We are a start-up that builds ride and training cabins, and our first venues open this season. We need a six-axis Stewart motion platform, electrically driven, to stand under each cabin.

1. It carries 1,500 kg, people included, with the centre of mass 500 mm above the cabin's mounting face.
2. From mid height, one direction at a time: at least ±200 mm of surge and sway, and ±15° of roll, pitch and yaw. Total heave is at least 400 mm.
3. Heave runs at 0.6 m/s, slowing near the ends of travel, and accelerates at 0.5 g.
4. Parked, it stands within 3.0 × 2.6 m of floor, with the mounting face no higher than 1.3 m.
5. It bolts to concrete with M20 anchors. It weighs at most 1,500 kg, and comes apart to pass a door 1.6 m wide and 2.1 m high.
6. The cabin has three feet at 120°, centred 470 mm from the middle. Each takes three M16 screws in a row at 160 mm pitch, square to the radius, and a 12 mm dowel halfway between two of them.
7. Supply is 400 V three-phase. The control cabinet stands apart and is bought separately; its cables end in MIL-DTL-5015 size 24 plugs.
8. If power or a drive fails in any position, the loaded cabin stays up. If one leg runs to its end at full speed, no metal may strike metal.
9. It runs indoors, eight hours a day, at up to 30 °C. Venue staff grease it with nothing more than a cover removed.
10. We need 20 a year. Details will change after the first units, so a change mustn't scrap costly tooling. Price matters, but this is a middle-range machine, not a cheap one.

**Design reasoning**

**What one leg must carry**

I allow 400 kg for the platform. Parked, the legs lean 42° from upright, so each carries 1,900 × 9.81 / (6 × 0.738) = 4.2 kN. Tilt and uneven strokes load single legs far more. My estimates, to be tested:

- at rest, worst mix of strokes between the limit switches: 9.6 kN
- at rest, worst mix on the end buffers: 11.6 kN
- at 0.5 g: 21.2 kN, plus 7 kN to spin up rotor and screw
- full-speed overrun: 63 kN push or 49 kN pull, the buffers' rated forces

The brake must hold the second case, the motor must deliver the first and third, and the joints and frames must survive the last.

**Choosing the layout**

| Question | Taken | Alternative | Why it loses |
|---|---|---|---|
| Leg drive | Ball screw, motor on its axis | Motor beside it, with a belt | A belt adds a part that can break between motor and load |
| Screw lead | 12 mm | 10 mm | At 3,000 rpm, heave falls to 0.58 m/s at the top of the full-speed range |
| | | 20 mm | 21 Nm gives only 5.9 kN, against 9.6 kN |
| Stroke | 400 mm | 350 mm | With 35 mm kept for the switches, heave is 388 mm |
| Base | Three corners, three bolted beams | One weldment | It is 2.2 m across even without feet, so it would pass the door only tilted, as one heavy piece |
| Leg ends | Swivel plus hinge | Ball joints | The upper hinges swing from −34° to 27°, far beyond the tilt of a common rod end |

The pivots stand in pairs 240 mm apart, the lower pairs centred 1,025 mm from the middle and the upper ones 678 mm. Pivot to pivot, a parked leg is 1,052 mm.

**Thrust, heat and holding**

At 90% efficiency each Nm gives 2π × 0.9 / 0.012 = 471 N. A frameless motor of 21 Nm continuous and 65 Nm peak therefore gives 9.9 kN and 30.6 kN, against 9.6 kN and 21.2 + 7 = 28.2 kN. The continuous margin is only 3%, so the hardest ride's RMS torque must be worked out.

The drive box is closed and has no fan. I estimate that it sheds 3.2 W/K, so 150 W from the motor and 28 W from the brake warm it by 56 K. In a 30 °C hall that is 86 °C, too hot to touch. A fence, still to be agreed with the buyer, must keep hands off in a ride; each box also carries a hot-surface sign on its upper face, and the manual must tell staff to let it cool before they grease.

A spring-applied 35 Nm brake is keyed to the screw itself. It holds 35 × 2π / 0.012 = 18.3 kN, 1.6 times the worst resting load. Two switches in series release it, and either alone closes it. An absolute encoder avoids a homing run with people aboard.

Two 7306 angular-contact bearings take the thrust in the front plate. The tail bearing slides in its seat, so heat can't load it. An acetal bush steadies the screw's free tip inside the hollow rod.

**Running out of stroke**

Inductive switches trip 20 mm before the lower buffer and 15 mm before the upper. Over the 60 mm before a switch the leg slows to 200 mm/s. Elastomer rings rated 1,460 J and 870 J face estimated overruns of 1,310 J and 800 J. The lower ring has a Ø106 pocket to bulge into. Both ratings must be confirmed warm, since this elastomer softens with heat.

**Joints in an overrun**

A Ø30 pin runs in two needle bearings in each eye. At 63 kN its bending is 31.5 kN × 21.1 mm / 2,651 mm³ = 250 MPa, before the notch effect of the grease hole at its middle, so it is hardened bearing steel.

The fork shaft is tighter. At its Ø45 shoulder, 65 mm from the pin, a fully sideways 63 kN gives 63,000 × 65 / 8,946 = 458 MPa. Toughened 42CrMo4 of this thickness yields at about 550 MPa. At 21.2 kN the figure is 154 MPa before the notch effect of the R1 fillet, and fatigue with that notch is still to be worked out.

The lower housings' feet fail. A 49 kN pull straight up loads each inner screw with 49 × 195 / 230 = 41.5 kN, and the 10 mm wing sees 41,500 × 25 / 1,083 = 958 MPa; S355 yields at 355. Wings and screws must grow, and the upper brackets' flanges need the same sum.

The drive box's tie bolts stand outside its cases and bend the rear plate. A flat 15 mm plate would allow each only about 12.5 kN of preload. Four would give 50 kN, barely above the 49 kN overrun pull, and tightening scatters by more than that. The plate therefore has a rim 25 mm thick, which stands back round the eye's flange and adds no length to the leg. Its weakest section has 3,140 mm³ instead of 1,100, so 25 kN a bolt brings 2 × 1,100 / 3,140 = 70% of the flat plate's stress. The front plate, with its boss, is stiffer still. Even if tightening falls 30% short, four bolts press the seams together with 70 kN. Warm aluminium cases outgrow the bolts; the plate must be worked out with that added preload.

**Frames that stay low and flat**

The base is 75 × 45 × 8 mm tube under a 15 mm deck, with a solid bar beneath each leg. That bar spans 208 mm between rails; without it, a strip of deck as wide as the leg's foot would see 46 kN × 65 mm / 5,325 mm³ = 560 MPa from an overrun's downward load alone.

Each corner has an outer and an inner foot. The outer anchors stand 348 mm further out than the leg pivots, so with them alone an overrun pull would pry up the corner's inner side, and only the beams' splices would hold it. The inner anchors are 488 mm further in than the outer ones, and take 49 × 348 / 488 = 35 kN of a pull straight up. They stand 350 mm to each side, clear of the drive boxes. The nearer takes two thirds: 23,500 × 65 / 3,720 = 411 MPa in the 12 mm sole, so it must be thicker.

The platform is a tube frame between two plates. Its three cabin pads are milled to one plane after all welding.

**Making 20 a year**

| Pieces | Material | Process |
|---|---|---|
| Base and platform rails, bearers | S235 | Sawn, welded |
| Decks, feet, gussets, brackets, pads | S355 | Laser-cut, welded; joint holes finished after welding |
| Swivel housings, leg tubes | S355 | Turned, welded, then bored or honed |
| Fork shafts, eyes | 42CrMo4 | Turned and milled from bar |
| Hinge pins | 100Cr6 | Turned, hardened, ground |
| Front plates | Ductile iron | Cored sand casting, machined |
| Motor and brake cases | A356 | Sand casting, machined |
| Rear plates | C45 | Laser-cut, milled |
| Rods | C45 tube | Turned, ground, chromed |
| Hubs, pistons, collars, caps, clamp rings | C45 | Turned |
| Rod guides; tip bushes | Phosphor bronze; acetal | Turned |

Only three pieces need casting patterns. Forks and eyes come from bar, since these numbers don't pay for forging dies. Motors, screws, brakes, encoders, bearings, seals, buffers, switches, connectors and signs are bought.

**One cable to each leg**

A Ø14 hybrid cable carries motor power, brake, encoder and switch signals. It hangs in a free bow, 365 mm between clamps, from the drive box through a well in the corner deck to a size 24 socket. The well's edge is rounded R6 where the cable lies on it. No cable runs inside the rails or beams, so the base still comes apart.

**Building and servicing**

Build the swivels and legs on the bench. The empty motor case is shrunk onto the stator and cools before anything else goes in. Bolt the base together, set the legs on their dowels, lower the platform onto the six brackets, then plug in the cables.

The swivels, hinge pins and collars have outside nipples. The ball nut's own nipple faces a port behind a two-screw cover when the leg is parked. The brake board comes out on a lid under the box.

**Check against the brief**

| Need | Verdict |
|---|---|
| 1,500 kg payload | To be tested; 9.9 kN continuous against an estimated 9.6 kN |
| ±200 mm, ±15° | Met; these use strokes of 59 to 347 mm, with switches at 20 and 385 mm |
| 400 mm heave | Met; 446 mm between switches |
| 0.6 m/s | Met; at least 0.70 m/s outside the slow zones |
| 0.5 g | To be tested; 30.6 kN peak against an estimated 28.2 kN |
| 3.0 × 2.6 m; 1.3 m high | Met; 2.69 × 2.35 m, and 1.16 m |
| M20 anchors | Twelve Ø24 holes fit them; the feet's hold in an overrun is to be tested with thicker soles |
| 1,500 kg own mass | To be weighed; estimated at 1,200 kg |
| Door | Met; the platform, without its brackets, is 1.40 m wide |
| Cabin feet, supply, plugs | Met; pads at 470 mm and 120°, M16 at 160 mm, Ø12 dowel hole at 80 mm; 400 V; size 24 sockets |
| Holds on failure | To be tested; 18.3 kN against an estimated 11.6 kN |
| No metal contact in an overrun | To be tested; the housing feet must be strengthened first |
| Eight hours at 30 °C | To be tested; lives and friction heat of screw and bearings aren't worked out |
| Greasing | Met; one cover per leg |
| 20 a year, changes without costly tooling | Met; three casting patterns |
| Middle price | Not costed; quotes are needed |

These weak spots await the buyer's answer:

- A full overrun can put about 63 × 203 / 138 = 93 kN on a swivel's front bearing. That may dent it, so the swivels must be checked afterwards, unless a larger bearing goes in.
- The rods have a wiper but no bellows.
- The rods aren't keyed, so their threaded joints carry the screw's torque and need thread locker and a set screw.

design.py (build123d, millimetres) builds the pieces and their assembly, and ends with product, the parts list, where each made piece names the folder of its shop programs. Its other words: bodies: what moves as one, the first standing still; joins: how the copies of a body hold; joints: a tree, each at 0 in the pose drawn; stops: copies that meet at the end of a range; loops: pins that close a linkage; couples: gears, screws, belts and cables; cables: drawn only; order: each copy with the way it comes from, and how far; show: about six seconds of the product at work; stands: false if it is held, hung or bolted down; mounted: what a wall, door or bench holds; carries: the load of its use; yearly: how many are made in a year; spec: the ratings, loads, sizes and flows of such a product; drives: what moves each axis; tools: tool points with their payload. Part 1 of 3:

FILE: design.py
"""Six-axis electric motion base for 1,500 kg: six ball-screw legs between a bolted base and a welded platform."""

import math

from build123d import *


COS30, SIN30, TAN30 = math.cos(math.pi / 6), 0.5, math.tan(math.pi / 6)
PITCH = {3: 0.5, 4: 0.7, 5: 0.8, 6: 1, 8: 1.25, 10: 1.5, 12: 1.75, 16: 2}
CLEAR = {3: 3.4, 4: 4.5, 5: 5.5, 6: 6.6, 8: 9, 10: 11, 12: 13.5}
DOWEL_D, DOWEL_L = 10, 24
DOWEL_SEAT, DOWEL_HOLE = DOWEL_D - 0.03, DOWEL_D + 0.3  # pressed into decks and under plate; the play in feet and brackets covers both drill jigs
PLATE_CORNER, SPLICE_CORNER, SADDLE_CORNER = 10, 5, 4
CAP_THREAD_L, PIN_THREAD_L, NUT_THREAD_L, NIPPLE_THREAD_L, SOCKET_THREAD_L, SENSOR_THREAD_L, FLANGE_THREAD_L = 12, 10, 19, 8, 7, 11, 13  # depths of blind threads
PILOT_PLAY, PRESS, LEAD_IN = 0.06, 0.02, 0.5  # play of spigots, interference of pressed rings, chamfer of milled bores
SHIM_T, SHIM_PLAY = 0.5, 0.5  # the thickness is picked from 0.3 to 0.8 so that the cap nips the bearing cups
GREASE_HOLE, GREASE_FEED = 5, 3  # the way behind a nipple, and its last stretch

# Pivots
LOW_R, LOW_Z = 1025, 122
UP_R, UP_SLOPE = 678, 30
PAIR = 240  # between the two pivots of a corner, below and above
LEG_L = 1052  # pivot to pivot, parked
STROKE, LEAD = 400, 12
LOWER_SWIVEL, LOWER_HINGE, ROD_TWIST, UPPER_HINGE, UPPER_SWIVEL = [-20, 37], [-20, 30], [-52, 52], [-34, 27], [-57, 57]  # degrees from the parked pose

# Base
BASE_LONG, BASE_SHORT = 1980, 570
RAIL_W, RAIL_H, RAIL_R = 75, 45, 10
RAIL_WALL = 8
SIDE_L, DECK_T = 370, 15
BASE_R = (2 * BASE_LONG + BASE_SHORT) / (4 * COS30)
BEAM_R = (BASE_LONG + 2 * BASE_SHORT) / (4 * COS30) - RAIL_W / 2
INNER_R = BASE_R - SIDE_L * COS30 - RAIL_W * SIN30
INNER_HALF = BASE_SHORT / 2 + SIDE_L * SIN30 - RAIL_W * COS30
BEAM_L = BASE_LONG - 2 * SIDE_L
OUTER_RAIL_L = BASE_SHORT - RAIL_W * TAN30
INNER_RAIL_L = 2 * INNER_HALF - RAIL_W * TAN30
SIDE_RAIL_L = SIDE_L - RAIL_W / 2 * TAN30
BEARER_W, BEARER_L = 80, BASE_R - INNER_R - 2 * RAIL_W  # a bar under each housing takes the leg's load to both rails
CABLE_D = 14  # the leg's cable
BOW = [(920, 10, 75, -0.2, -0.4), (1020, 12, 71, 0.1, -0.15)]  # where its slack lies when parked: out, aside and up, then its slopes aside and up
WELL_R, WELL_L, WELL_W = 1125, 180, 96  # the cables drop through the deck between the two housings
LEDGE_R, LEDGE_ROUND = WELL_R - WELL_L / 2, 6  # they lie on the well's inner edge, which is rounded
PANEL_R, PANEL_L, PANEL_T, PANEL_SCREW_X, PANEL_SCREW_Y = 1208, 96, 4, 32, 30  # the socket plate covers the outer end of that well
PANEL_SOCKET_X, PANEL_SOCKET_Y, PANEL_HOLE = -18, 25, 39
DECK_EARTH, FLOOR_EARTH = [(1276, 0)], [(150, 0)]
VENT_D = 6
SOLE_T, ANCHOR_D, ANCHOR_X, ANCHOR_Y = 12, 24, 65, 145  # holes for M20 floor anchors
ANCHOR_L, ANCHOR_W, ANCHOR_CUT = 122, 520, 42
INNER_FOOT_L, INNER_FOOT_W = 125, 760
INNER_ANCHOR_Y = 350  # beside the drive boxes, so that drill and spanner reach the anchors
GUSSET_T, GUSSET_H, GUSSET_TOE, GUSSET_LONG, GUSSET_SHORT = 10, 46, 3, 116, 78
GUSSET_Y, INNER_GUSSET_Y = 240, 225
SPLICE_L, SPLICE_T, SPLICE_X, SPLICE_Y, PACKER_L = 140, 12, 45, 18, 66

# Platform
TOP_LONG, TOP_SHORT = 1110, 505
TOP_R = (2 * TOP_LONG + TOP_SHORT) / (4 * COS30)
TOP_LONG_R = (TOP_LONG + 2 * TOP_SHORT) / (4 * COS30)
FRAME_H, FRAME_R = 50, 8
FRAME_W, FRAME_WALL, CROSS_R = 100, 6, 470  # the frame's width
LONG_RAIL_L, SHORT_RAIL_L = TOP_LONG - FRAME_W * TAN30, TOP_SHORT - FRAME_W * TAN30
CROSS_RAIL_L = (2 * (TOP_LONG_R - FRAME_W) - CROSS_R) / COS30
RAIL_SLOT_X, RAIL_SLOT_Z, RAIL_SLOT_L, RAIL_SLOT_H = (-430, -275, 275, 430), -10, 110, 8  # in the outer wall of each long rail
RAIL_NOTCH_L, RAIL_NOTCH_H = 310, 10  # in the lower edge of that wall, between the slots
UNDER_T, UNDER_R, UNDER_LONG_R = 15, 747, 592
OPENING_R, OPENING_LONG_R = 450, 530
FLOOR_T, FLOOR_HOLE = 10, 200  # the cabin's cables drop through the middle
PAD_L, PAD_T, PAD_PITCH, PAD_DOWEL = 400, 18, 160, 12  # an M16 cabin face with a dowel hole stands on each cross rail
PAD_RELIEF = 18  # room for tools and bolt tips in floor and rail

# Swivel: z runs from the pivot into the housing
HOUSING_D, LOW_HOUSING_D, HOUSING_Z, HOUSING_L, HOUSING_FLAT = 100, 92, 55, 150, 42
TAPER_BORE, TAPER_D, TAPER_W, CUP_W, CUP_MOUTH, CUP_THROAT, CAGE_D = 45, 75, 20, 15.5, 71.4, 63.3, 70.8  # bearing 32009 X
CONE_Z, REAR_CONE_Z, SEAT_FILLET = 65, 203, 1
CONE_SEAT, REAR_SEAT, SEAT_END = TAPER_BORE + PRESS, TAPER_BORE - PRESS, CONE_Z + TAPER_W + 1  # the rear cone slides, so the nut can set the preload
SEAL_BORE, SEAL_D, SEAL_W = 55, 72, 8  # lip and cap are bored to the seal's outer diameter, which is Db min of the 32009 X and clears its cage
LIP_L = CONE_Z + TAPER_W - CUP_W - HOUSING_Z
SPACER_L, SPACER_BORE, GREASE_WAY = REAR_CONE_Z - CONE_Z - 2 * TAPER_W, 67, 8
NIPPLE_Z, NIPPLE_ANGLE = (93, 173), 35
FORK_THREAD, FORK_NUT_D, FORK_NUT_W, FORK_END, CENTRE_DEPTH = 40, 58, 9, 216, 5  # lock nut KM 8; it stands out of the housing, where hook spanner and punch reach it
TAB_T, TAB_RING_D, TAB_D, TAB_W, TAB_COUNT, TAB_INNER = 1.25, 50, 62, 5.5, 13, 17.5  # tab washer MB 8
FORK_KEYWAY_W, FORK_KEYWAY_TO = 6, TAB_INNER - 0.5  # takes the washer's inner tab
CAP_D, CAP_T, CAP_BOSS_D, CAP_BOSS_H, CAP_NOSE_D, CAP_H, CAP_PCD, CAP_SCREWS = LOW_HOUSING_D, 7, 70, 15, 52, 23, 83, 6
CAP_Z = HOUSING_Z + HOUSING_L + SHIM_T
CAP_SPIGOT = CAP_Z - REAR_CONE_Z + TAPER_W - CUP_W
FORK_D, FORK_Z, FORK_ROOT, FORK_W, EAR_R = 100, 52, 39, 82, 32
FORK_TAPER = (26, 36)  # down to the diameter of the lower housing
EYE_W, EYE_D, EYE_END = 40, 65, 30
WASHER_T, WASHER_D = 2, 47
SLOT_W = EYE_W + 2 * WASHER_T + 0.3
PIN_D, PIN_L, PIN_HEAD_D, PIN_HEAD_T = 30, 85, 52, 6
PIN_PLAY, PIN_PCD = 0.04, 41
PIN_WAY_L = PIN_HEAD_T + FORK_W / 2 + 1  # grease comes out between the two needle bearings
NEEDLE_D, NEEDLE_W = 37, 18  # HK 3018 RS
NEEDLE_SEAT = NEEDLE_D - 0.05  # the drawn cups hold by this press alone
FOOT_W, FOOT_L, FOOT_T, FOOT_Z, FOOT_BOLT_X, FOOT_BOLT_Z = 142, 130, 20, 130, 57, 50
PLINTH_W, WING_T = 64, 10  # the foot has its full height only under the housing
SADDLE_W, SADDLE_L, SADDLE_Z = 104, 116, 122
CHEEK_T, CHEEK_X, CHEEK_L = 20, 35, 100
BRACKET_Z, BRACKET_T, BRACKET_W, BRACKET_L, BRACKET_Y = 158, 12, 170, 130, 75
BRACKET_BOLT_X, BRACKET_BOLT_Y = 66, 45

# Leg: stations along it from the lower pivot
REAR_S, BRAKE_CASE_S, MOTOR_S, FRONT_S, TUBE_S, COLLAR_S, GUIDE_S = 80, 95, 135, 255, 275, 860, 912
BOX_W, BOX_CORNER, TIE_XY, TIE_L = 185, 12, 80, 220
REAR_RIM = 10  # the rear plate's rim stands back round the eye's flange, and stiffens it against the tie bolts
MOTOR_W, BRAKE_CASE_W, CASE_CHAMFER = 180, 168, 34
BRAKE_CASE_CHAMFER = CASE_CHAMFER - (MOTOR_W - BRAKE_CASE_W)  # its corners are flush with the motor case's, and back the rear plate close to the tie bolts
SPIGOT_H, CASE_PILOT, CASE_PLAY, BRAKE_CASE_BORE = 3, 160, 0.3, 152  # the brake case centres no bearing, so its spigots have more play
REAR_RECESS = SPIGOT_H + 0.5  # the brake case seats on its shoulder alone
CASE_DOWEL_D, CASE_DOWEL_L, CASE_DOWEL_R, CASE_DOWEL_DEPTH = 6, 16, 87.5, 9  # one at each seam clocks the box
CASE_DOWEL_SEAT, CASE_DOWEL_HOLE = CASE_DOWEL_D - 0.03, CASE_DOWEL_D + 0.3
EYE_ROOT_D, EYE_FLAT_Z = 76, 52
EYE_FLANGE_D, EYE_FLANGE_T, EYE_PILOT, EYE_PCD = 120, 13, 70, 98
BULKHEAD_S, BULKHEAD_T = 144, 16
STATOR_D, STATOR_L, END_TURN_D, END_TURN_L = 160, 66, 148, 9
END_GAP, WINDING_BORE = 4, END_TURN_D + 7  # air between the 400 V winding and earthed metal, at both ends and all round
STATOR_S = BULKHEAD_S + BULKHEAD_T + END_GAP + END_TURN_L
STATOR_SEAT = STATOR_D - 0.15  # the case is shrunk on at 150 C, and is still 0.04 tight when it runs 60 K warm
DOG_D, DOG_L, STATOR_KEYWAY_W, STATOR_KEYWAY_DEPTH = 5.5, 4, 5.6, 3  # a dog screw in the stator's keyway also takes the torque
ROTOR_D, ROTOR_BORE, HUB_COLLAR, HUB_DISC, HUB_SLEEVE_D, HUB_HOLE, HUB_PCD = 120, 108, 2, 24, 44, 24, 76
HUB_NUT_D, HUB_NUT_W = 45, 9  # it stands free behind the hub, where hook spanner and key reach it
THRUST_S, THRUST_BORE, THRUST_D, THRUST_W = 204, 30, 72, 19  # bearings 7306 B
TAIL_BORE, TAIL_D, TAIL_W, TAIL_LIP = 25, 47, 12, 42  # bearing 6005; the bore of its lip also centres the brake
TAIL_INNER_LAND, TAIL_OUTER_LAND, TAIL_BALL, TAIL_BALLS_D = 32, 40, 6.4, 42.4
TAIL_SEAT, TAIL_JOURNAL, JOURNAL_D = TAIL_D + 0.01, TAIL_BORE + 0.01, TAIL_BORE - 0.01  # the inner ring is pressed on; the outer slides in its seat, cold or warm
TAIL_CORD, TAIL_SQUEEZE, TAIL_GROOVE_W = 2, 0.4, 2.7  # an O-ring in the seat centres the outer ring and keeps it from creeping
TAIL_LIP_L, WAVE_BORE, WAVE_D, WAVE_T, WAVE_H, WAVES = 3.5, 40, 46.5, 0.5, 1.5, 4  # a wave washer on the lip preloads it with 130 N
BOSS_D, BOSS_S, BOSS_BORE, BOSS_ROOT_D, BOSS_ROOT_S = 90, 198, 62, 120, 243  # the bearings lie inside the rotor, and the root inside the end turns
BRAKE_D, BRAKE_L, BRAKE_PCD, BRAKE_HUB_S, BRAKE_KEY_S, BRAKE_KEY_L = 125, 44, 112, 110, 126, 25
ENCODER_D, ENCODER_L, ENCODER_BORE, ENCODER_PCD, ENCODER_HUB_D, ENCODER_COLLAR = 58, 20, 12, 68, 20, 7
KEY_S, KEY_L, KEY_W, KEYWAY_TO = 189, 28, 8, 18.3  # DIN 6885
SHOULDER_S = THRUST_S + 2 * THRUST_W
WAVE_S = BULKHEAD_S + TAIL_LIP_L
TAIL_S = WAVE_S + WAVE_H
BRAKE_S = BULKHEAD_S - BRAKE_L
ENCODER_S = BRAKE_S - ENCODER_L
HUB_S = STATOR_S - HUB_COLLAR
CLAMP_THREAD, CLAMP_T, CLAMP_BORE, CLAMP_PCD, CLAMP_HOLE, CLAMP_HOLE_L = 76, 14, 44, 60, 6.2, 8  # screwed in flush with a pin spanner
BUFFER_S = SHOULDER_S + CLAMP_T
BUFFER_BORE, BUFFER_D, BUFFER_L, TOP_BUFFER_D, TOP_BUFFER_L = 72, 93, 96, 89, 72  # at their rated strokes they fill under 85% of their rooms
BUFFER_SEAT, TOP_BUFFER_SEAT, BUFFER_GRIP = 3, 4, 0.4
POCKET_D, POCKET_END_S = 106, 315  # the room that the lower buffer bulges into, in front plate and tube
SCREW_D, SCREW_END_S, TIP_D, TIP_L, BUSH_L = 40, 820, 25, 25, 20
NUT_S = BUFFER_S + BUFFER_L
NUT_D, NUT_FLANGE_D, NUT_FLANGE_T, NUT_PCD = 63, 93, 18, 78  # DIN 69051-5 form A flange
NUT_L, NUT_COLLAR = 51, 6  # the body hangs inside the lower buffer and keeps it off the screw; the collar centres the piston
NUT_SINK_D, NUT_SINK = 13.5, 8.5  # the screw heads lie below the face that meets the buffer
NUT_GREASE_Z, NUT_SPOT_D, NUT_SPOT = 12, 11, 2  # a funnel nipple is sunk in the flange's own grease port
PISTON_D, PISTON_L, BAND_BORE, BAND_W, BAND_PLAY = 97, 40, 90, 15, 0.2  # the wear band lies between a shoulder and the flange of the nut
AIR_D = 9  # air passes nut and piston here; the holes also take a pin spanner
PISTON_S = NUT_S + NUT_FLANGE_T
ROD_D, ROD_NECK = 65, 90
ROD_BORE, ROD_PLAY = 45, 0.1
ROD_THREAD, ROD_THREAD_L, STUD_THREAD, STUD_L = 60, 32, 48, 42  # both are drawn up to 300 Nm with thread locker
LOCK_LAND, LOCK_Z = 14, 8  # a cup-point screw bites a plain land behind each thread, at whatever angle that comes tight
ROD_AF, ROD_AF_L = 60, 12  # spanner flats on the tip of the rod
ROD_S = PISTON_S + PISTON_L - ROD_THREAD_L
EYE_SHIM_T, EYE_SHIM_D = 1, 60  # stacked from 0 to 2 so that the nut's nipple faces the tube's port when the leg is parked
ROD_L = LEG_L - ROD_NECK - EYE_SHIM_T - ROD_S
NECK_D, ROD_FLAT_Z = 55, 80
TUBE_D = 120
TUBE_BORE, TUBE_THREAD, TUBE_THREAD_L = 100, 115, 30
TUBE_L = COLLAR_S + TUBE_THREAD_L - TUBE_S
TUBE_PILOT, TUBE_PILOT_L = 118, 5  # it centres the tube in the front plate; pilot and flange are trued to the honed bore after welding
COVER_S, COVER_ANGLE, COVER_L, COVER_W, COVER_T, COVER_PITCH = 344, -45, 92, 30, 2, 76  # between two ribs, under the tube
PORT_D = 16  # behind the cover, for the grease gun's nozzle
FLANGE_D, FLANGE_T, FLANGE_PCD, FLANGE_SCREWS = 176, 14.5, 148, 8
FLANGE_BORE = TUBE_D + 0.4
RIB_L, RIB_H, RIB_T = 90, 24, 8
COLLAR_D, COLLAR_AF, COLLAR_L = 130, 125, GUIDE_S - COLLAR_S
COLLAR_BORE, COLLAR_LOCK_Z = TUBE_BORE + 2, 16  # the gap round the guide leads the grease to its feed hole
GUIDE_D, GUIDE_T, GUIDE_PCD = 128, 10, 114
GUIDE_L, GUIDE_GREASE_Z, GUIDE_GROOVE_D, GUIDE_GROOVE_W = 34, -11, 68, 4  # the guide is centred by the honed bore of the tube
WIPER_D, WIPER_W = 75, 7
TOP_STOP_S = PISTON_S + PISTON_L + STROKE
SWITCH_S, SWITCH_ANGLE, SWITCH_L, CLIP_S, CLIP_H = (PISTON_S + BAND_W + 20, TOP_STOP_S - 15), -67.5, 22, (535, 590, 650), 7
SWITCH_GAP = 2  # to the piston; the nut's flange passes out of the switch's range
SWITCH_DEPTH = (TUBE_D - PISTON_D) / 2 - SWITCH_GAP
SWITCH_H = SWITCH_L - SWITCH_DEPTH
BREATHER_S, BREATHER_ANGLE, COLLAR_NIPPLE_ANGLE = 330, -135, -120
SOCKET_S, PLUG_Z, PLUG_AXIS, PLUG_REACH, PLUG_TURN = 157, 8, 52, 55, 30
SOCKET_W, SOCKET_FLANGE_T, SOCKET_PITCH, SHELL_D, SHELL_H, PLUG_NUT_D = 44.5, 3, 34.9, 38.1, 22, 43.7  # MIL-DTL-5015 shell size 24, thread 1 1/2-18
SOCKET_HOLE, LEAD_DEPTH, ELBOW_BEND = 35.5, 24, 17
BASE_FLANGE_T, BASE_SHELL_H, BASE_ELBOW = 5, 26, 30  # the base socket is mounted from behind, and has a nut plate
SENSOR_S, SENSOR_X, SENSOR_THREAD, SENSOR_DEPTH, SENSOR_H, SENSOR_ELBOW = 143, 38, 12, 28, 13, 22  # IEC 61076-2-104 M8 sockets for the limit switches
POWER_R, POWER_T, POWER_W, POWER_L, POWER_TONGUE = 68.5, 8, 21, 22, 10  # the motor's connector lies beside the brake
POWER_SCREW = (2.5, -26.5)
WAY_R, WAY_ANGLE, WAY_L, WAY_W = 70, 55, 40, 10  # the motor's plug passes this slot in the bulkhead
ENCODER_PLUG_ANGLE, ENCODER_PLUG_Z, ENCODER_PLUG_H, ENCODER_PLUG_W, ENCODER_PLUG_L = -150, 16, 5, 9, 10
EARTH_R, EARTH_ANGLE, LUG_T, LUG_L, LOCK_WASHER_T = 70, -150, 0.8, 17, 0.7
LID_S, LID_L, LID_W, LID_T, LID_PITCH = 115, 96, 38, 4, 84  # the board comes out on this lid, under the box
HATCH_L, HATCH_W, HATCH_CORNER, HATCH_DEPTH = 70, 30, 6, 20
SIGN_S, SIGN_D, SIGN_T = 188, 58, 0.5  # a triangle on the upper face of the motor case
BOARD_L, BOARD_W, BOARD_T, BOARD_PITCH, BOARD_SPACER = 64, 26, 1.6, 56, 3
BOARD_CORNER, BOARD_HOLE = 3, 3.2
BOARD_PLUGS = {"J1": (12, -7), "J2": (-6, -7), "J3": (-16, -7), "J4": (13, 7)}  # cable, lower switch, upper switch, brake


# ---------------------------------------------------------------- outlines, hole patterns and turned profiles


def circle_of(pcd, count, first=0):
    angles = [math.radians(first + 360 * k / count) for k in range(count)]
    return [(pcd / 2 * math.cos(a), pcd / 2 * math.sin(a)) for a in angles]


def four(x, y):
    return [(x, y), (-x, y), (-x, -y), (x, -y)]


def rectangle(length, width):
    return four(length / 2, width / 2)


def mirrored(points):
    """The points, then their mirror images about the x axis, so that they run on round the outline."""
    return points + [(x, -y) for x, y in reversed(points)]


def thrice(points):
    """The points at each of the three sides, 120 degrees apart."""
    return [tuple(Vector(p).rotate(Axis.Z, 120 * k))[:2] for k in range(3) for p in points]


def hexagon(short_r, long_r):
    """Its short sides lie short_r from the middle, the first of them across +x; the others long_r."""
    half = (2 * long_r - short_r) / (2 * COS30)
    return thrice([(short_r, -half), (short_r, half)])


def octagon(width, cut):
    a, b = width / 2, width / 2 - cut
    return mirrored([(a, b), (b, a), (-b, a), (-a, b)])


def on_side(back, inward):
    """A point of a corner, measured back from the square end of its side rail, and in from that rail's outer face."""
    run = SIDE_L - back
    return (BASE_R - run * COS30 - inward * SIN30, BASE_SHORT / 2 + run * SIN30 - inward * COS30)


def on_slope(along, up):
    """A point of the upper bracket (inward, upward) from its place along and above the swivel's axis."""
    a = math.radians(UP_SLOPE)
    return (along * math.cos(a) - up * math.sin(a), along * math.sin(a) + up * math.cos(a))


def gusset(length, height):
    return [(0, 0), (length, 0), (length, GUSSET_TOE), (GUSSET_TOE, height), (0, height)]


DECK_OUTLINE = mirrored([on_side(SIDE_L, 0), on_side(0, 0), on_side(0, RAIL_W)])
DECK_BOLTS = mirrored([(LOW_R + FOOT_Z + z, PAIR / 2 + x) for x, z in four(FOOT_BOLT_X, FOOT_BOLT_Z)])
DECK_SPLICE = mirrored([on_side(SPLICE_X, RAIL_W / 2 + y) for y in (-SPLICE_Y, SPLICE_Y)])
FOOT_DOWELS = [(-FOOT_BOLT_X, 0), (FOOT_BOLT_X, 0)]
DECK_DOWELS = mirrored([(LOW_R + FOOT_Z, PAIR / 2 + x) for x, _ in FOOT_DOWELS])
ANCHOR_OUTLINE = mirrored([(0, ANCHOR_W / 2), (ANCHOR_L - ANCHOR_CUT, ANCHOR_W / 2), (ANCHOR_L, ANCHOR_W / 2 - ANCHOR_CUT)])
INNER_FOOT_OUTLINE = mirrored([(0, INNER_FOOT_W / 2), (INNER_FOOT_L, INNER_FOOT_W / 2)])
ANCHOR_HOLES = mirrored([(ANCHOR_X, ANCHOR_Y)])
INNER_ANCHOR_HOLES = mirrored([(ANCHOR_X, INNER_ANCHOR_Y)])
PANEL_SCREWS = mirrored([(PANEL_SCREW_X, PANEL_SCREW_Y)])
PANEL_SOCKETS = mirrored([(PANEL_SOCKET_X, PANEL_SOCKET_Y)])
DECK_PANEL = [(PANEL_R + x, y) for x, y in PANEL_SCREWS]
WELL_OUTLINE = [(WELL_R + x, y) for x, y in rectangle(WELL_L, WELL_W)]
PACKER_HOLES = mirrored([(SPLICE_X - SPLICE_L / 2 + PACKER_L / 2, SPLICE_Y)])
CHEEK_LOW = [on_slope(SADDLE_Z + s * CHEEK_L / 2, HOUSING_FLAT + FOOT_T) for s in (-1, 1)]
CHEEK_OUTLINE = [*CHEEK_LOW, (CHEEK_LOW[1][0], BRACKET_Z), (CHEEK_LOW[0][0], BRACKET_Z)]
BRACKET_DOWELS = [(-BRACKET_BOLT_X, 0), (BRACKET_BOLT_X, 0)]
UNDER_BOLTS = thrice(mirrored([(UP_R - BRACKET_Y + y, PAIR / 2 + x) for x, y in four(BRACKET_BOLT_X, BRACKET_BOLT_Y)]))
UNDER_DOWELS = thrice(mirrored([(UP_R - BRACKET_Y, PAIR / 2 + x) for x, _ in BRACKET_DOWELS]))
PAD_HOLES = [(0, k * PAD_PITCH) for k in (-1, 0, 1)]
PAD_DOWELS = [(0, PAD_PITCH / 2)]
FLOOR_RELIEFS = thrice([(CROSS_R, y) for _, y in PAD_HOLES + PAD_DOWELS])
CROSS_RELIEFS = [(y, 0) for _, y in PAD_HOLES + PAD_DOWELS]
CAP_HOLES = circle_of(CAP_PCD, CAP_SCREWS)
PIN_HOLES = circle_of(PIN_PCD, 3)
TIE_HOLES = four(TIE_XY, TIE_XY)
EYE_HOLES = circle_of(EYE_PCD, 4, 45)
BOARD_HOLES = [(-BOARD_PITCH / 2, 0), (BOARD_PITCH / 2, 0)]
LID_HOLES = [(-LID_PITCH / 2, 0), (LID_PITCH / 2, 0)]
SOCKET_HOLES = four(SOCKET_PITCH / 2, SOCKET_PITCH / 2)
PANEL_HOLES = [(x + dx, y + dy) for x, y in PANEL_SOCKETS for dx, dy in SOCKET_HOLES]
SENSOR_HOLES = mirrored([(SENSOR_S - SOCKET_S, SENSOR_X)])
POWER_HOLES = [(POWER_R - POWER_SCREW[0], POWER_SCREW[1])]
CASE_DOWELS = circle_of(2 * CASE_DOWEL_R, 1, 45)
HUB_HOLES = circle_of(HUB_PCD, 6, 30)
CASE_EARTH = circle_of(2 * EARTH_R, 1, EARTH_ANGLE)
BRAKE_HOLES = circle_of(BRAKE_PCD, 6)
ENCODER_HOLES = circle_of(ENCODER_PCD, 2)
CLAMP_HOLES = circle_of(CLAMP_PCD, 4)
NUT_HOLES = [p for first in (-45, -15, 15, 45) for p in circle_of(NUT_PCD, 2, first)]
AIR_HOLES = circle_of(NUT_PCD, 2, 90)
FLANGE_HOLES = circle_of(FLANGE_PCD, FLANGE_SCREWS, 180 / FLANGE_SCREWS)
GUIDE_HOLES = circle_of(GUIDE_PCD, 6, 30)

# Turned profiles: (diameter, z) or (diameter, z, chamfer), with z rising
HOUSING_OUT = [(HOUSING_D, 0, 2), (HOUSING_D, HOUSING_L, 1)]
LOW_HOUSING_OUT = [(LOW_HOUSING_D, 0, 2), (LOW_HOUSING_D, HOUSING_L, 0.5)]
HOUSING_IN = [(SEAL_D, 0, 0.5), (SEAL_D, LIP_L), (TAPER_D, LIP_L), (TAPER_D, HOUSING_L, 0.6)]
SPACER_D = TAPER_D - 0.2
SPACER_OUT = [(SPACER_D, 0, 0.5), (SPACER_D, SPACER_L, 0.5)]
SPACER_WAIST = (TAPER_D - 3, 4, SPACER_L - 4)  # leads the grease round; grooves are (diameter, from z, to z)
SPACER_IN = [(SPACER_BORE, 0, 0.5), (SPACER_BORE, SPACER_L, 0.5)]
CAP_OUT = [(TAPER_D - PILOT_PLAY, -CAP_SPIGOT, 0.2), (TAPER_D - PILOT_PLAY, 0), (CAP_D, 0, 0.5), (CAP_D, CAP_T, 0.5), (CAP_BOSS_D, CAP_T),
           (CAP_BOSS_D, CAP_BOSS_H, 1.5), (CAP_NOSE_D, CAP_BOSS_H), (CAP_NOSE_D, CAP_H, 2)]
CAP_IN = [(SEAL_D, -CAP_SPIGOT, 0.2), (SEAL_D, -1), (TAB_D + 3, -1), (TAB_D + 3, 4), (FORK_NUT_D + 2, 4), (FORK_NUT_D + 2, CAP_BOSS_H - 6),
          (FORK_THREAD + 6, CAP_BOSS_H - 6), (FORK_THREAD + 6, CAP_BOSS_H - 3), (0, CAP_BOSS_H - 3)]
FORK_RELIEF = (FORK_THREAD - 2.4, REAR_CONE_Z - 3.5, REAR_CONE_Z - 0.5)
FORK_OUT = [(FORK_D, -EAR_R), (FORK_D, FORK_TAPER[0]), (LOW_HOUSING_D, FORK_TAPER[1]), (LOW_HOUSING_D, FORK_Z, 1), (SEAL_BORE, FORK_Z), (SEAL_BORE, CONE_Z, 1),
            (CONE_SEAT, CONE_Z), (CONE_SEAT, SEAT_END), (REAR_SEAT, SEAT_END), (REAR_SEAT, FORK_RELIEF[1], 1), (FORK_THREAD, FORK_RELIEF[1]), (FORK_THREAD, FORK_END, 1.2)]
PIN_UNDERCUT = [(PIN_D - PIN_PLAY, -5), (PIN_D - 2.2, -2.5), (PIN_D - 2.2, 0), (PIN_HEAD_D, 0)]
PIN_OUT = [(PIN_D - PIN_PLAY, -PIN_L, 1.5), *PIN_UNDERCUT, (PIN_HEAD_D, PIN_HEAD_T, 1)]
EYE_NOSE = [(EYE_D - 25, -EYE_END), (EYE_D, 12.5 - EYE_END), (EYE_D, 20)]
FOOT_EYE_OUT = [*EYE_NOSE, (EYE_ROOT_D, REAR_S - EYE_FLANGE_T), (EYE_FLANGE_D, REAR_S - EYE_FLANGE_T, 1), (EYE_FLANGE_D, REAR_S, 0.5),
                (EYE_PILOT - PILOT_PLAY, REAR_S), (EYE_PILOT - PILOT_PLAY, REAR_S + 4, 1)]
FOOT_EYE_IN = [(ENCODER_HUB_D + 4, ENCODER_S - ENCODER_COLLAR - 2), (ENCODER_HUB_D + 4, ENCODER_S - 1.5), (ENCODER_D + 3, ENCODER_S - 1.5), (ENCODER_D + 3, REAR_S + 4, 0.5)]
ROD_EYE_OUT = [*EYE_NOSE, (NECK_D, ROD_NECK - 30), (NECK_D, ROD_NECK, 0.5), (STUD_THREAD, ROD_NECK), (STUD_THREAD, ROD_NECK + STUD_L, 1.5)]
STUD_RELIEF = (STUD_THREAD - 3, ROD_NECK, ROD_NECK + LOCK_LAND)
BRAKE_CASE_L, MOTOR_L = MOTOR_S - BRAKE_CASE_S, FRONT_S - MOTOR_S
BRAKE_CASE_OUT = [(CASE_PILOT - CASE_PLAY, -SPIGOT_H, 0.5), (CASE_PILOT - CASE_PLAY, BRAKE_CASE_L + SPIGOT_H, 0.5)]
BRAKE_CASE_IN = [(BRAKE_CASE_BORE, -SPIGOT_H, 0.5), (BRAKE_CASE_BORE, BRAKE_CASE_L + SPIGOT_H, 0.5)]
WALL_Z, WAVE_Z, TAIL_Z, WALL_TOP, STATOR_Z = (s - MOTOR_S for s in (BULKHEAD_S, WAVE_S, TAIL_S + TAIL_W / 2, BULKHEAD_S + BULKHEAD_T, STATOR_S))
MOTOR_IN = [(CASE_PILOT, 0, 1), (CASE_PILOT, WALL_Z), (TAIL_LIP, WALL_Z, 0.5), (TAIL_LIP, WAVE_Z), (TAIL_SEAT, WAVE_Z), (TAIL_SEAT, WALL_TOP, 0.5),
            (WINDING_BORE, WALL_TOP), (WINDING_BORE, STATOR_Z), (STATOR_SEAT, STATOR_Z), (STATOR_SEAT, MOTOR_L, 1)]
TAIL_GROOVE = (TAIL_D + 2 * (TAIL_CORD - TAIL_SQUEEZE), TAIL_Z - TAIL_GROOVE_W / 2, TAIL_Z + TAIL_GROOVE_W / 2)
REAR_T, FRONT_T = BRAKE_CASE_S - REAR_S, TUBE_S - FRONT_S
REAR_IN = [(EYE_FLANGE_D + 1, -REAR_RIM, LEAD_IN), (EYE_FLANGE_D + 1, 0), (EYE_PILOT, 0), (EYE_PILOT, REAR_T - REAR_RECESS), (CASE_PILOT, REAR_T - REAR_RECESS), (CASE_PILOT, REAR_T, LEAD_IN)]
BOSS_Z, ROOT_Z, SEAT_Z, RING_Z, BUFFER_Z, RECESS_Z = (s - FRONT_S for s in (BOSS_S, BOSS_ROOT_S, THRUST_S, SHOULDER_S - 1, BUFFER_S, TUBE_S - TUBE_PILOT_L - 1))
FRONT_OUT = [(BOSS_D, BOSS_Z, 1), (BOSS_D, ROOT_Z), (BOSS_ROOT_D, ROOT_Z, 1), (BOSS_ROOT_D, -SPIGOT_H), (STATOR_SEAT - PILOT_PLAY, -SPIGOT_H, 0.5),
             (STATOR_SEAT - PILOT_PLAY, FRONT_T)]
FRONT_IN = [(BOSS_BORE, BOSS_Z, 0.5), (BOSS_BORE, SEAT_Z), (THRUST_D, SEAT_Z), (THRUST_D, RING_Z, 0.5), (CLAMP_THREAD, RING_Z), (CLAMP_THREAD, BUFFER_Z),
            (BUFFER_D - BUFFER_GRIP, BUFFER_Z), (BUFFER_D - BUFFER_GRIP, BUFFER_Z + BUFFER_SEAT, 0.5), (POCKET_D, BUFFER_Z + BUFFER_SEAT), (POCKET_D, RECESS_Z),
            (TUBE_PILOT, RECESS_Z), (TUBE_PILOT, FRONT_T, 0.5)]
FRONT_RELIEF = (CLAMP_THREAD + 0.6, RING_Z, RING_Z + 3)
HUB_L = THRUST_S - HUB_S
HUB_OUT = [(ROTOR_BORE + 6, 0, 0.5), (ROTOR_BORE + 6, HUB_COLLAR), (ROTOR_BORE - PILOT_PLAY, HUB_COLLAR), (ROTOR_BORE - PILOT_PLAY, HUB_DISC, 1),
           (HUB_SLEEVE_D, HUB_DISC), (HUB_SLEEVE_D, HUB_L, 0.5)]
HUB_IN = [(THRUST_BORE + 0.02, 0, 0.5), (THRUST_BORE + 0.02, HUB_L, 0.5)]
CLAMP_OUT = [(CLAMP_THREAD, 0, 1), (CLAMP_THREAD, CLAMP_T, 1)]
CLAMP_IN = [(BOSS_BORE, 0), (BOSS_BORE, 1), (CLAMP_BORE, 1), (CLAMP_BORE, CLAMP_T, 0.5)]
BUSH_OUT = [(ROD_BORE - 0.4, 0, 1), (ROD_BORE - 0.4, BUSH_L, 1)]
BUSH_IN = [(TIP_D + 0.1, 0, 0.5), (TIP_D + 0.1, BUSH_L, 0.5)]
PISTON_OUT = [(BAND_BORE, 0, 0.5), (BAND_BORE, BAND_W + BAND_PLAY), (PISTON_D, BAND_W + BAND_PLAY), (PISTON_D, PISTON_L, 0.5)]
PISTON_IN = [(NUT_D, 0, 0.5), (NUT_D, NUT_COLLAR + 1), (ROD_THREAD, NUT_COLLAR + 1), (ROD_THREAD, PISTON_L)]
ROD_OUT = [(ROD_THREAD, 0, 1.5), (ROD_THREAD, ROD_THREAD_L), (ROD_D - ROD_PLAY, ROD_THREAD_L), (ROD_D - ROD_PLAY, ROD_L, 1)]
ROD_IN = [(ROD_BORE, 0, 1), (ROD_BORE, ROD_L - STUD_L - 8), (STUD_THREAD, ROD_L - STUD_L - 8), (STUD_THREAD, ROD_L)]
ROD_RELIEF = (ROD_THREAD - 3, ROD_THREAD_L - LOCK_LAND, ROD_THREAD_L)
ROD_INNER_RELIEF = (STUD_THREAD + 0.6, ROD_L - STUD_L - 8, ROD_L - STUD_L - 3)
TUBE_SHOULDER = TUBE_L - TUBE_THREAD_L - 0.5
POCKET_Z = POCKET_END_S - TUBE_S
TUBE_OUT = [(TUBE_PILOT - PILOT_PLAY, -TUBE_PILOT_L, 0.5), (TUBE_PILOT - PILOT_PLAY, 0), (TUBE_D, 0), (TUBE_D, TUBE_SHOULDER), (TUBE_THREAD, TUBE_SHOULDER), (TUBE_THREAD, TUBE_L, 1.5)]
TUBE_IN = [(POCKET_D, -TUBE_PILOT_L, 1), (POCKET_D, POCKET_Z), (TUBE_BORE, POCKET_Z + 10), (TUBE_BORE, TUBE_L, 1)]  # the taper leads the wear band in
TUBE_RELIEF = (TUBE_THREAD - 3, TUBE_SHOULDER, TUBE_SHOULDER + 5)
COLLAR_OUT = [(COLLAR_D, 0, 1), (COLLAR_D, COLLAR_L, 1)]
COLLAR_IN = [(TUBE_THREAD, 0), (TUBE_THREAD, TUBE_THREAD_L), (COLLAR_BORE, TUBE_THREAD_L, 0.5), (COLLAR_BORE, COLLAR_L, 1)]
COLLAR_RELIEF = (TUBE_THREAD + 0.6, TUBE_THREAD_L - 5, TUBE_THREAD_L)
GUIDE_OUT = [(TUBE_BORE - PILOT_PLAY, -GUIDE_L, 1), (TUBE_BORE - PILOT_PLAY, 0), (GUIDE_D, 0, 0.5), (GUIDE_D, GUIDE_T, 0.5)]
GUIDE_IN = [(TOP_BUFFER_D - BUFFER_GRIP, -GUIDE_L, 0.5), (TOP_BUFFER_D - BUFFER_GRIP, TOP_BUFFER_SEAT - GUIDE_L), (ROD_D, TOP_BUFFER_SEAT - GUIDE_L, 1),
            (ROD_D, GUIDE_T - WIPER_W), (WIPER_D, GUIDE_T - WIPER_W), (WIPER_D, GUIDE_T, 0.5)]
GUIDE_GROOVE = (GUIDE_GROOVE_D, GUIDE_GREASE_Z - GUIDE_GROOVE_W / 2, GUIDE_GREASE_Z + GUIDE_GROOVE_W / 2)


def chamfered(profile, inside=False):
    """A turned profile with its chamfers worked out, as (diameter, z)."""
    way = 1 if inside else -1
    points = [Vector(p[0] / 2, p[1]) for p in profile]
    points = [points[0] + Vector(way, 0), *points, points[-1] + Vector(way, 0)]
    result = []
    for before, here, after, given in zip(points, points[1:], points[2:], profile):
        corner = [here + (other - here).normalized() * given[2] for other in (before, after)] if len(given) > 2 else [here]
        result += [(round(2 * p.X, 4), round(p.Y, 4)) for p in corner]
    return result


def half_section(outside, inside=None):
    """The face that is revolved about z."""
    out = chamfered(outside)
    back = chamfered(inside, True)[::-1] if inside else [(0, out[0][1])]
    if back[0][0] == 0:
        back.insert(0, (0, out[-1][1]))
    return Face(Wire.make_polygon([(d / 2, 0, z) for d, z in out + back]))


def ring_section(bore, d, low, high, edge=0):
    ends = [(low, edge), (high, edge)] if edge else [(low,), (high,)]
    return half_section([(d, *e) for e in ends], [(bore, *e) for e in ends] if bore else None)


def bore_section(inside):
    """The face that a through bore takes away."""
    return half_section(chamfered(inside, True))


def groove_section(groove, inside=False):
    d, low, high = groove
    return ring_section(d - 20, d, low, high) if inside else ring_section(d, d + 20, low, high)


def outline(points, plane=Plane.XY):
    return plane * Face(Wire.make_polygon([(x, y, 0) for x, y in points]))


def radial(angle, radius, z):
    """The plane that touches a round piece at that angle and height, facing outward."""
    out = Vector(1, 0, 0).rotate(Axis.Z, angle)
    return Plane(out * radius + Vector(0, 0, z), x_dir=(0, 0, 1), z_dir=out)


def top(z):
    return Plane.XY.offset(z)


def underside(z):
    return Plane((0, 0, z), x_dir=(1, 0, 0), z_dir=(0, 0, -1))


def from_below(points):
    """The same places, as an underside sees them."""
    return [(x, -y) for x, y in points]


def holes(face, points, d, depth):
    with Locations(face), Locations(*points):
        Cylinder(d / 2, depth, align=(Align.CENTER, Align.CENTER, Align.MAX), mode=Mode.SUBTRACT)


def drilled(face, points, d, depth):
    """Blind holes that end in the drill's point."""
    holes(face, points, d, depth)
    with Locations(face.offset(-depth)), Locations(*points):
        Cone(0, d / 2, 0.3 * d, align=(Align.CENTER, Align.CENTER, Align.MAX), mode=Mode.SUBTRACT)


def tapped(face, points, size, depth):
    """Blind threads; the tap drill goes three pitches deeper."""
    holes(face, points, size, depth)
    holes(face, points, size - PITCH[size], depth + 3 * PITCH[size])


def through_bore(face, d, length):
    """A bore at the face's origin, with a lead-in at both mouths."""
    revolve(face * bore_section([(d, -length, LEAD_IN), (d, 0, LEAD_IN)]), Axis(face.origin, face.z_dir), mode=Mode.SUBTRACT)


def spanner_flats(across, low, high):
    """Two flats that face +x and -x."""
    with Locations(*[(k * (across / 2 + 5), 0, low) for k in (-1, 1)]):
        Box(10, across, high - low, align=(Align.CENTER, Align.CENTER, Align.MIN), mode=Mode.SUBTRACT)


def nipple_hole(seat, depth):
    holes(seat, CENTRE, 6, NIPPLE_THREAD_L)
    drilled(seat, CENTRE, GREASE_HOLE, depth)


CENTRE = [(0, 0)]


# ---------------------------------------------------------------- welded frames


RAIL, FRAME = (RAIL_W, RAIL_H, RAIL_WALL, RAIL_R), (FRAME_W, FRAME_H, FRAME_WALL, FRAME_R)


def mitred_tube(length, section, start=0, end=0):
    """Rectangular tube along x, of that length on its centre line. Positive mitres make the +y side the longer one."""
    width, height, wall, corner = section
    with BuildPart() as tube:
        with BuildSketch(Plane.YZ):
            RectangleRounded(width, height, corner)
            RectangleRounded(width - 2 * wall, height - 2 * wall, corner - wall, mode=Mode.SUBTRACT)
        extrude(amount=length / 2 + width, both=True)
        a, b = (width * math.tan(math.radians(m)) for m in (start, end))
        plan = [(-length / 2 + a, -width), (length / 2 - b, -width), (length / 2 + b, width), (-length / 2 - a, width)]
        extrude(outline(plan), amount=height, both=True, mode=Mode.INTERSECT)
    return tube.part


def rail_side(width, way):
    """The +y or -y wall of a rail, with x along the rail."""
    return Plane((0, way * width / 2, 0), x_dir=(1, 0, 0), z_dir=(0, way, 0))


def make_outer_rail():
    with BuildPart() as rail:
        add(mitred_tube(OUTER_RAIL_L, RAIL, 30, 30))
        holes(rail_side(RAIL_W, -1), CENTRE, VENT_D, RAIL_WALL)
    return rail.part


def make_side_rail():
    return mitred_tube(SIDE_RAIL_L, RAIL, 0, 30)


def make_inner_rail():
    with BuildPart() as rail:
        add(mitred_tube(INNER_RAIL_L, RAIL, 30, 30))
        holes(rail_side(RAIL_W, -1), CENTRE, VENT_D, RAIL_WALL)
    return rail.part


def make_tie_beam():
    return mitred_tube(BEAM_L, RAIL)


def make_bearer():
    with BuildPart() as bearer:
        with BuildSketch(Plane.YZ):
            Rectangle(BEARER_W, RAIL_H)
        extrude(amount=BEARER_L / 2, both=True)
    return bearer.part


def make_corner_deck():
    with BuildPart() as deck:
        extrude(outline(DECK_OUTLINE), amount=DECK_T, dir=(0, 0, 1))
        with BuildSketch(), Locations((LEDGE_R + SADDLE_CORNER, 0)):  # the inner end of the well
            SlotOverall(WELL_W, 2 * SADDLE_CORNER, rotation=90)
        extrude(amount=DECK_T, mode=Mode.SUBTRACT)
        fillet(deck.faces().sort_by(Axis.Z)[-1].inner_wires()[0].edges(), LEDGE_ROUND)
        with BuildSketch(), Locations((WELL_R, 0)):
            RectangleRounded(WELL_L, WELL_W, SADDLE_CORNER)
        extrude(amount=DECK_T, mode=Mode.SUBTRACT)
        holes(top(DECK_T), DECK_BOLTS + DECK_SPLICE, 12, DECK_T)
        holes(top(DECK_T), DECK_DOWELS, DOWEL_SEAT, DECK_T)
        holes(top(DECK_T), DECK_PANEL, 8, DECK_T)
        holes(top(DECK_T), DECK_EARTH, 6, DECK_T)
    return deck.part


def make_anchor_foot():
    with BuildPart() as foot:
        extrude(outline(ANCHOR_OUTLINE), amount=SOLE_T, dir=(0, 0, 1))
        holes(top(SOLE_T), ANCHOR_HOLES, ANCHOR_D, SOLE_T)
    return foot.part


def make_inner_foot():
    with BuildPart() as foot:
        extrude(outline(INNER_FOOT_OUTLINE), amount=SOLE_T, dir=(0, 0, 1))
        holes(top(SOLE_T), INNER_ANCHOR_HOLES, ANCHOR_D, SOLE_T)
    return foot.part


def make_long_gusset():
    with BuildPart() as plate:
        extrude(outline(gusset(GUSSET_LONG, GUSSET_H)), amount=GUSSET_T)
    return plate.part


def make_short_gusset():
    with BuildPart() as plate:
        extrude(outline(gusset(GUSSET_SHORT, GUSSET_H)), amount=GUSSET_T)
    return plate.part


def make_packer():
    with BuildPart() as packer:
        extrude(outline(rectangle(PACKER_L, RAIL_W)), amount=DECK_T)
        holes(top(DECK_T), PACKER_HOLES, 12, DECK_T)
    return packer.part


def make_splice_plate():
    with BuildPart() as plate:
        with BuildSketch():
            RectangleRounded(SPLICE_L, RAIL_W, SPLICE_CORNER)
        extrude(amount=SPLICE_T)
        holes(top(SPLICE_T), four(SPLICE_X, SPLICE_Y), CLEAR[12], SPLICE_T)
    return plate.part


def make_long_rail():
    with BuildPart() as rail:
        add(mitred_tube(LONG_RAIL_L, FRAME, 30, 30))
        with BuildSketch(rail_side(FRAME_W, 1)), Locations(*[(x, -RAIL_SLOT_Z) for x in RAIL_SLOT_X]):
            SlotOverall(RAIL_SLOT_L, RAIL_SLOT_H)
        extrude(amount=-FRAME_WALL, mode=Mode.SUBTRACT)
        with BuildSketch(rail_side(FRAME_W, 1)), Locations((0, FRAME_H / 2)):
            RectangleRounded(RAIL_NOTCH_L, 2 * RAIL_NOTCH_H, FRAME_WALL)
        extrude(amount=-FRAME_R - 1, mode=Mode.SUBTRACT)
    return rail.part


def make_short_rail():
    return mitred_tube(SHORT_RAIL_L, FRAME, 30, 30)

def make_cross_rail():
    with BuildPart() as rail:
        add(mitred_tube(CROSS_RAIL_L, FRAME, 30, 30))
        holes(top(FRAME_H / 2), CROSS_RELIEFS, PAD_RELIEF, FRAME_WALL)
    return rail.part


def make_under_plate():
    with BuildPart() as plate:
        extrude(outline(hexagon(UNDER_R, UNDER_LONG_R)), amount=UNDER_T)
        extrude(outline(hexagon(OPENING_R, OPENING_LONG_R)), amount=UNDER_T, mode=Mode.SUBTRACT)
        holes(top(UNDER_T), UNDER_BOLTS, 12, UNDER_T)
        holes(top(UNDER_T), UNDER_DOWELS, DOWEL_SEAT, UNDER_T)
    return plate.part


def make_platform_floor():
    with BuildPart() as floor:
        extrude(outline(hexagon(TOP_R, TOP_LONG_R)), amount=FLOOR_T)
        holes(top(FLOOR_T), CENTRE, FLOOR_HOLE, FLOOR_T)
        holes(top(FLOOR_T), FLOOR_RELIEFS, PAD_RELIEF, FLOOR_T)
        holes(top(FLOOR_T), FLOOR_EARTH, 6, FLOOR_T)
    return floor.part


def make_cabin_pad():
    with BuildPart() as pad:
        with BuildSketch():
            RectangleRounded(FRAME_W, PAD_L, PLATE_CORNER)
        extrude(amount=PAD_T)
        holes(top(PAD_T), PAD_HOLES, 16, PAD_T)
        holes(top(PAD_T), PAD_DOWELS, PAD_DOWEL, PAD_T)
    return pad.part


def make_socket_plate():
    with BuildPart() as plate:
        with BuildSketch():
            RectangleRounded(PANEL_L, WELL_W, SADDLE_CORNER)
        extrude(amount=PANEL_T)
        holes(top(PANEL_T), PANEL_SCREWS, CLEAR[8], PANEL_T)
        holes(top(PANEL_T), PANEL_SOCKETS, PANEL_HOLE, PANEL_T)
        holes(top(PANEL_T), PANEL_HOLES, CLEAR[3], PANEL_T)
    return plate.part


# ---------------------------------------------------------------- swivels and hinges

PIN_FEED = radial(0, PIN_D / 2, -FORK_W / 2)
FORK_FACE = Plane((FORK_W / 2, 0, 0), x_dir=(0, 0, 1), z_dir=(1, 0, 0))


def nipple_seats(d):
    return [radial(90 + side * NIPPLE_ANGLE, d / 2, z - HOUSING_Z) for side, z in zip((-1, 1), NIPPLE_Z)]


def bearing_housing(outside, flats):
    """Flats names the sides that have one: -1 is welded to the foot or saddle."""
    with BuildPart() as housing:
        revolve(half_section(outside, HOUSING_IN), Axis.Z)
        for side in flats:
            split(bisect_by=Plane((0, side * HOUSING_FLAT, 0), z_dir=(0, -side, 0)), keep=Keep.TOP)
        tapped(top(HOUSING_L), CAP_HOLES, 5, CAP_THREAD_L)
        for seat in nipple_seats(outside[0][0]):
            nipple_hole(seat, 20)
    return housing.part


def make_swivel_housing():
    return bearing_housing(HOUSING_OUT, [-1])


def make_lower_housing():
    return bearing_housing(LOW_HOUSING_OUT, [-1, 1])


def make_housing_foot():
    with BuildPart() as foot:
        with BuildSketch():
            RectangleRounded(FOOT_W, FOOT_L, PLATE_CORNER)
        extrude(amount=WING_T)
        extrude(outline(rectangle(PLINTH_W, FOOT_L)), amount=FOOT_T)
        holes(top(WING_T), four(FOOT_BOLT_X, FOOT_BOLT_Z), CLEAR[12], WING_T)
        holes(top(WING_T), FOOT_DOWELS, DOWEL_HOLE, WING_T)
    return foot.part


def make_saddle():
    with BuildPart() as saddle:
        with BuildSketch():
            RectangleRounded(SADDLE_W, SADDLE_L, SADDLE_CORNER)
        extrude(amount=FOOT_T)
    return saddle.part


def make_cheek():
    with BuildPart() as cheek:
        extrude(outline(CHEEK_OUTLINE), amount=CHEEK_T)
    return cheek.part


def make_bracket_flange():
    with BuildPart() as flange:
        with BuildSketch():
            RectangleRounded(BRACKET_W, BRACKET_L, PLATE_CORNER)
        extrude(amount=BRACKET_T)
        holes(top(BRACKET_T), four(BRACKET_BOLT_X, BRACKET_BOLT_Y), CLEAR[12], BRACKET_T)
        holes(top(BRACKET_T), BRACKET_DOWELS, DOWEL_HOLE, BRACKET_T)
    return flange.part


def make_fork_shaft():
    with BuildPart() as fork:
        revolve(half_section(FORK_OUT), Axis.Z)
        fillet(fork.edges().filter_by_position(Axis.Z, CONE_Z - 0.1, CONE_Z + 0.1).filter_by(GeomType.CIRCLE).sort_by(SortBy.RADIUS)[0], SEAT_FILLET)
        revolve(groove_section(FORK_RELIEF), Axis.Z, mode=Mode.SUBTRACT)
        with BuildSketch(radial(0, FORK_KEYWAY_TO, FORK_END)):
            SlotCenterToCenter(2 * (FORK_END - REAR_CONE_Z), FORK_KEYWAY_W)
        extrude(amount=FORK_KEYWAY_W, mode=Mode.SUBTRACT)
        with Locations(top(FORK_END)):  # centre hole
            Cone(0, CENTRE_DEPTH * TAN30, CENTRE_DEPTH, align=(Align.CENTER, Align.CENTER, Align.MAX), mode=Mode.SUBTRACT)
        with BuildSketch(Plane.YZ):  # all that lies round the ears
            with Locations((0, FORK_ROOT)):
                Rectangle(2 * FORK_D, FORK_D, align=(Align.CENTER, Align.MAX))
                Rectangle(2 * EAR_R, FORK_ROOT, align=(Align.CENTER, Align.MAX), mode=Mode.SUBTRACT)
            Circle(EAR_R, mode=Mode.SUBTRACT)
        extrude(amount=FORK_D, both=True, mode=Mode.SUBTRACT)
        with BuildSketch(top(FORK_ROOT)):  # the slot, and a flat on each ear
            Rectangle(SLOT_W, FORK_D)
            with Locations((FORK_W / 2 + 10, 0), (-FORK_W / 2 - 10, 0)):
                Rectangle(20, FORK_D)
        extrude(amount=-FORK_D, mode=Mode.SUBTRACT)
        through_bore(FORK_FACE, PIN_D, FORK_W)
        tapped(FORK_FACE, PIN_HOLES, 5, PIN_THREAD_L)
    return fork.part


def make_cup_spacer():
    with BuildPart() as spacer:
        revolve(half_section(SPACER_OUT, SPACER_IN), Axis.Z)
        revolve(groove_section(SPACER_WAIST), Axis.Z, mode=Mode.SUBTRACT)
        holes(radial(0, SPACER_D / 2, SPACER_L / 2), CENTRE, GREASE_WAY, SPACER_D)
    return spacer.part


def make_housing_cap():
    with BuildPart() as cap:
        revolve(half_section(CAP_OUT, CAP_IN), Axis.Z)
        holes(top(CAP_T), CAP_HOLES, CLEAR[5], CAP_T)
    return cap.part


def make_cap_shim():
    with BuildPart() as shim:
        revolve(ring_section(TAPER_D + SHIM_PLAY, CAP_D, 0, SHIM_T), Axis.Z)
        holes(top(SHIM_T), CAP_HOLES, CLEAR[5], SHIM_T)
    return shim.part


def make_hinge_pin():
    with BuildPart() as pin:
        revolve(half_section(PIN_OUT), Axis.Z)
        fillet(pin.edges().filter_by_position(Axis.Z, -0.1, 0.1).filter_by(GeomType.CIRCLE).sort_by(SortBy.RADIUS)[0], 1.2)
        holes(top(PIN_HEAD_T), PIN_HOLES, CLEAR[5], PIN_HEAD_T)
        nipple_hole(top(PIN_HEAD_T), PIN_WAY_L)
        holes(PIN_FEED, CENTRE, GREASE_FEED, PIN_D / 2)
    return pin.part


def eye_flats(up_to):
    with BuildSketch(top(up_to)) as flats:
        with Locations((EYE_W, 0), (-EYE_W, 0)):
            Rectangle(EYE_W, 2 * EYE_D)
    return flats.sketch


def make_foot_eye():
    flats = eye_flats(EYE_FLAT_Z)
    with BuildPart() as eye:
        revolve(half_section(FOOT_EYE_OUT), Axis.Z)
        revolve(bore_section(FOOT_EYE_IN), Axis.Z, mode=Mode.SUBTRACT)
        extrude(flats, amount=-EYE_FLAT_Z - EYE_END, mode=Mode.SUBTRACT)
        through_bore(radial(0, EYE_W / 2, 0), NEEDLE_SEAT, EYE_W)
        holes(top(REAR_S), EYE_HOLES, CLEAR[10], EYE_FLANGE_T)
    return eye.part


def make_rod_eye():
    flats = eye_flats(ROD_FLAT_Z)
    with BuildPart() as eye:
        revolve(half_section(ROD_EYE_OUT), Axis.Z)
        revolve(groove_section(STUD_RELIEF), Axis.Z, mode=Mode.SUBTRACT)
        extrude(flats, amount=-ROD_NECK - EYE_END, mode=Mode.SUBTRACT)
        through_bore(radial(0, EYE_W / 2, 0), NEEDLE_SEAT, EYE_W)
    return eye.part


# ---------------------------------------------------------------- drive box

SOCKET_FACE = radial(-90, MOTOR_W / 2, SOCKET_S - MOTOR_S)
STATOR_LOCK = radial(-90, MOTOR_W / 2, STATOR_Z + STATOR_L / 2)
HATCH_FACE = Plane((0, -BRAKE_CASE_W / 2, LID_S - BRAKE_CASE_S), x_dir=(1, 0, 0), z_dir=(0, -1, 0))


def make_rear_plate():
    with BuildPart() as plate:
        with BuildSketch(top(-REAR_RIM)):
            RectangleRounded(BOX_W, BOX_W, BOX_CORNER)
        extrude(amount=REAR_RIM + REAR_T)
        revolve(bore_section(REAR_IN), Axis.Z, mode=Mode.SUBTRACT)
        holes(top(REAR_T), TIE_HOLES, CLEAR[12], REAR_RIM + REAR_T)
        holes(top(REAR_T), EYE_HOLES, 10, REAR_T)
        drilled(top(REAR_T), CASE_DOWELS, CASE_DOWEL_HOLE, CASE_DOWEL_DEPTH)
    return plate.part


def make_brake_case():
    with BuildPart() as case:
        extrude(outline(octagon(BRAKE_CASE_W, BRAKE_CASE_CHAMFER)), amount=BRAKE_CASE_L)
        revolve(half_section(BRAKE_CASE_OUT), Axis.Z)
        revolve(bore_section(BRAKE_CASE_IN), Axis.Z, mode=Mode.SUBTRACT)
        with BuildSketch(HATCH_FACE):
            RectangleRounded(HATCH_L, HATCH_W, HATCH_CORNER)
        extrude(amount=-HATCH_DEPTH, mode=Mode.SUBTRACT)
        tapped(HATCH_FACE, LID_HOLES, 4, PIN_THREAD_L)
        holes(top(BRAKE_CASE_L), CASE_DOWELS, CASE_DOWEL_SEAT, BRAKE_CASE_L)
    return case.part


def make_board_lid():
    with BuildPart() as lid:
        with BuildSketch():
            RectangleRounded(LID_L, LID_W, SADDLE_CORNER)
        extrude(amount=LID_T)
        holes(top(LID_T), LID_HOLES, CLEAR[4], LID_T)
        holes(top(LID_T), BOARD_HOLES, 3, LID_T)
    return lid.part
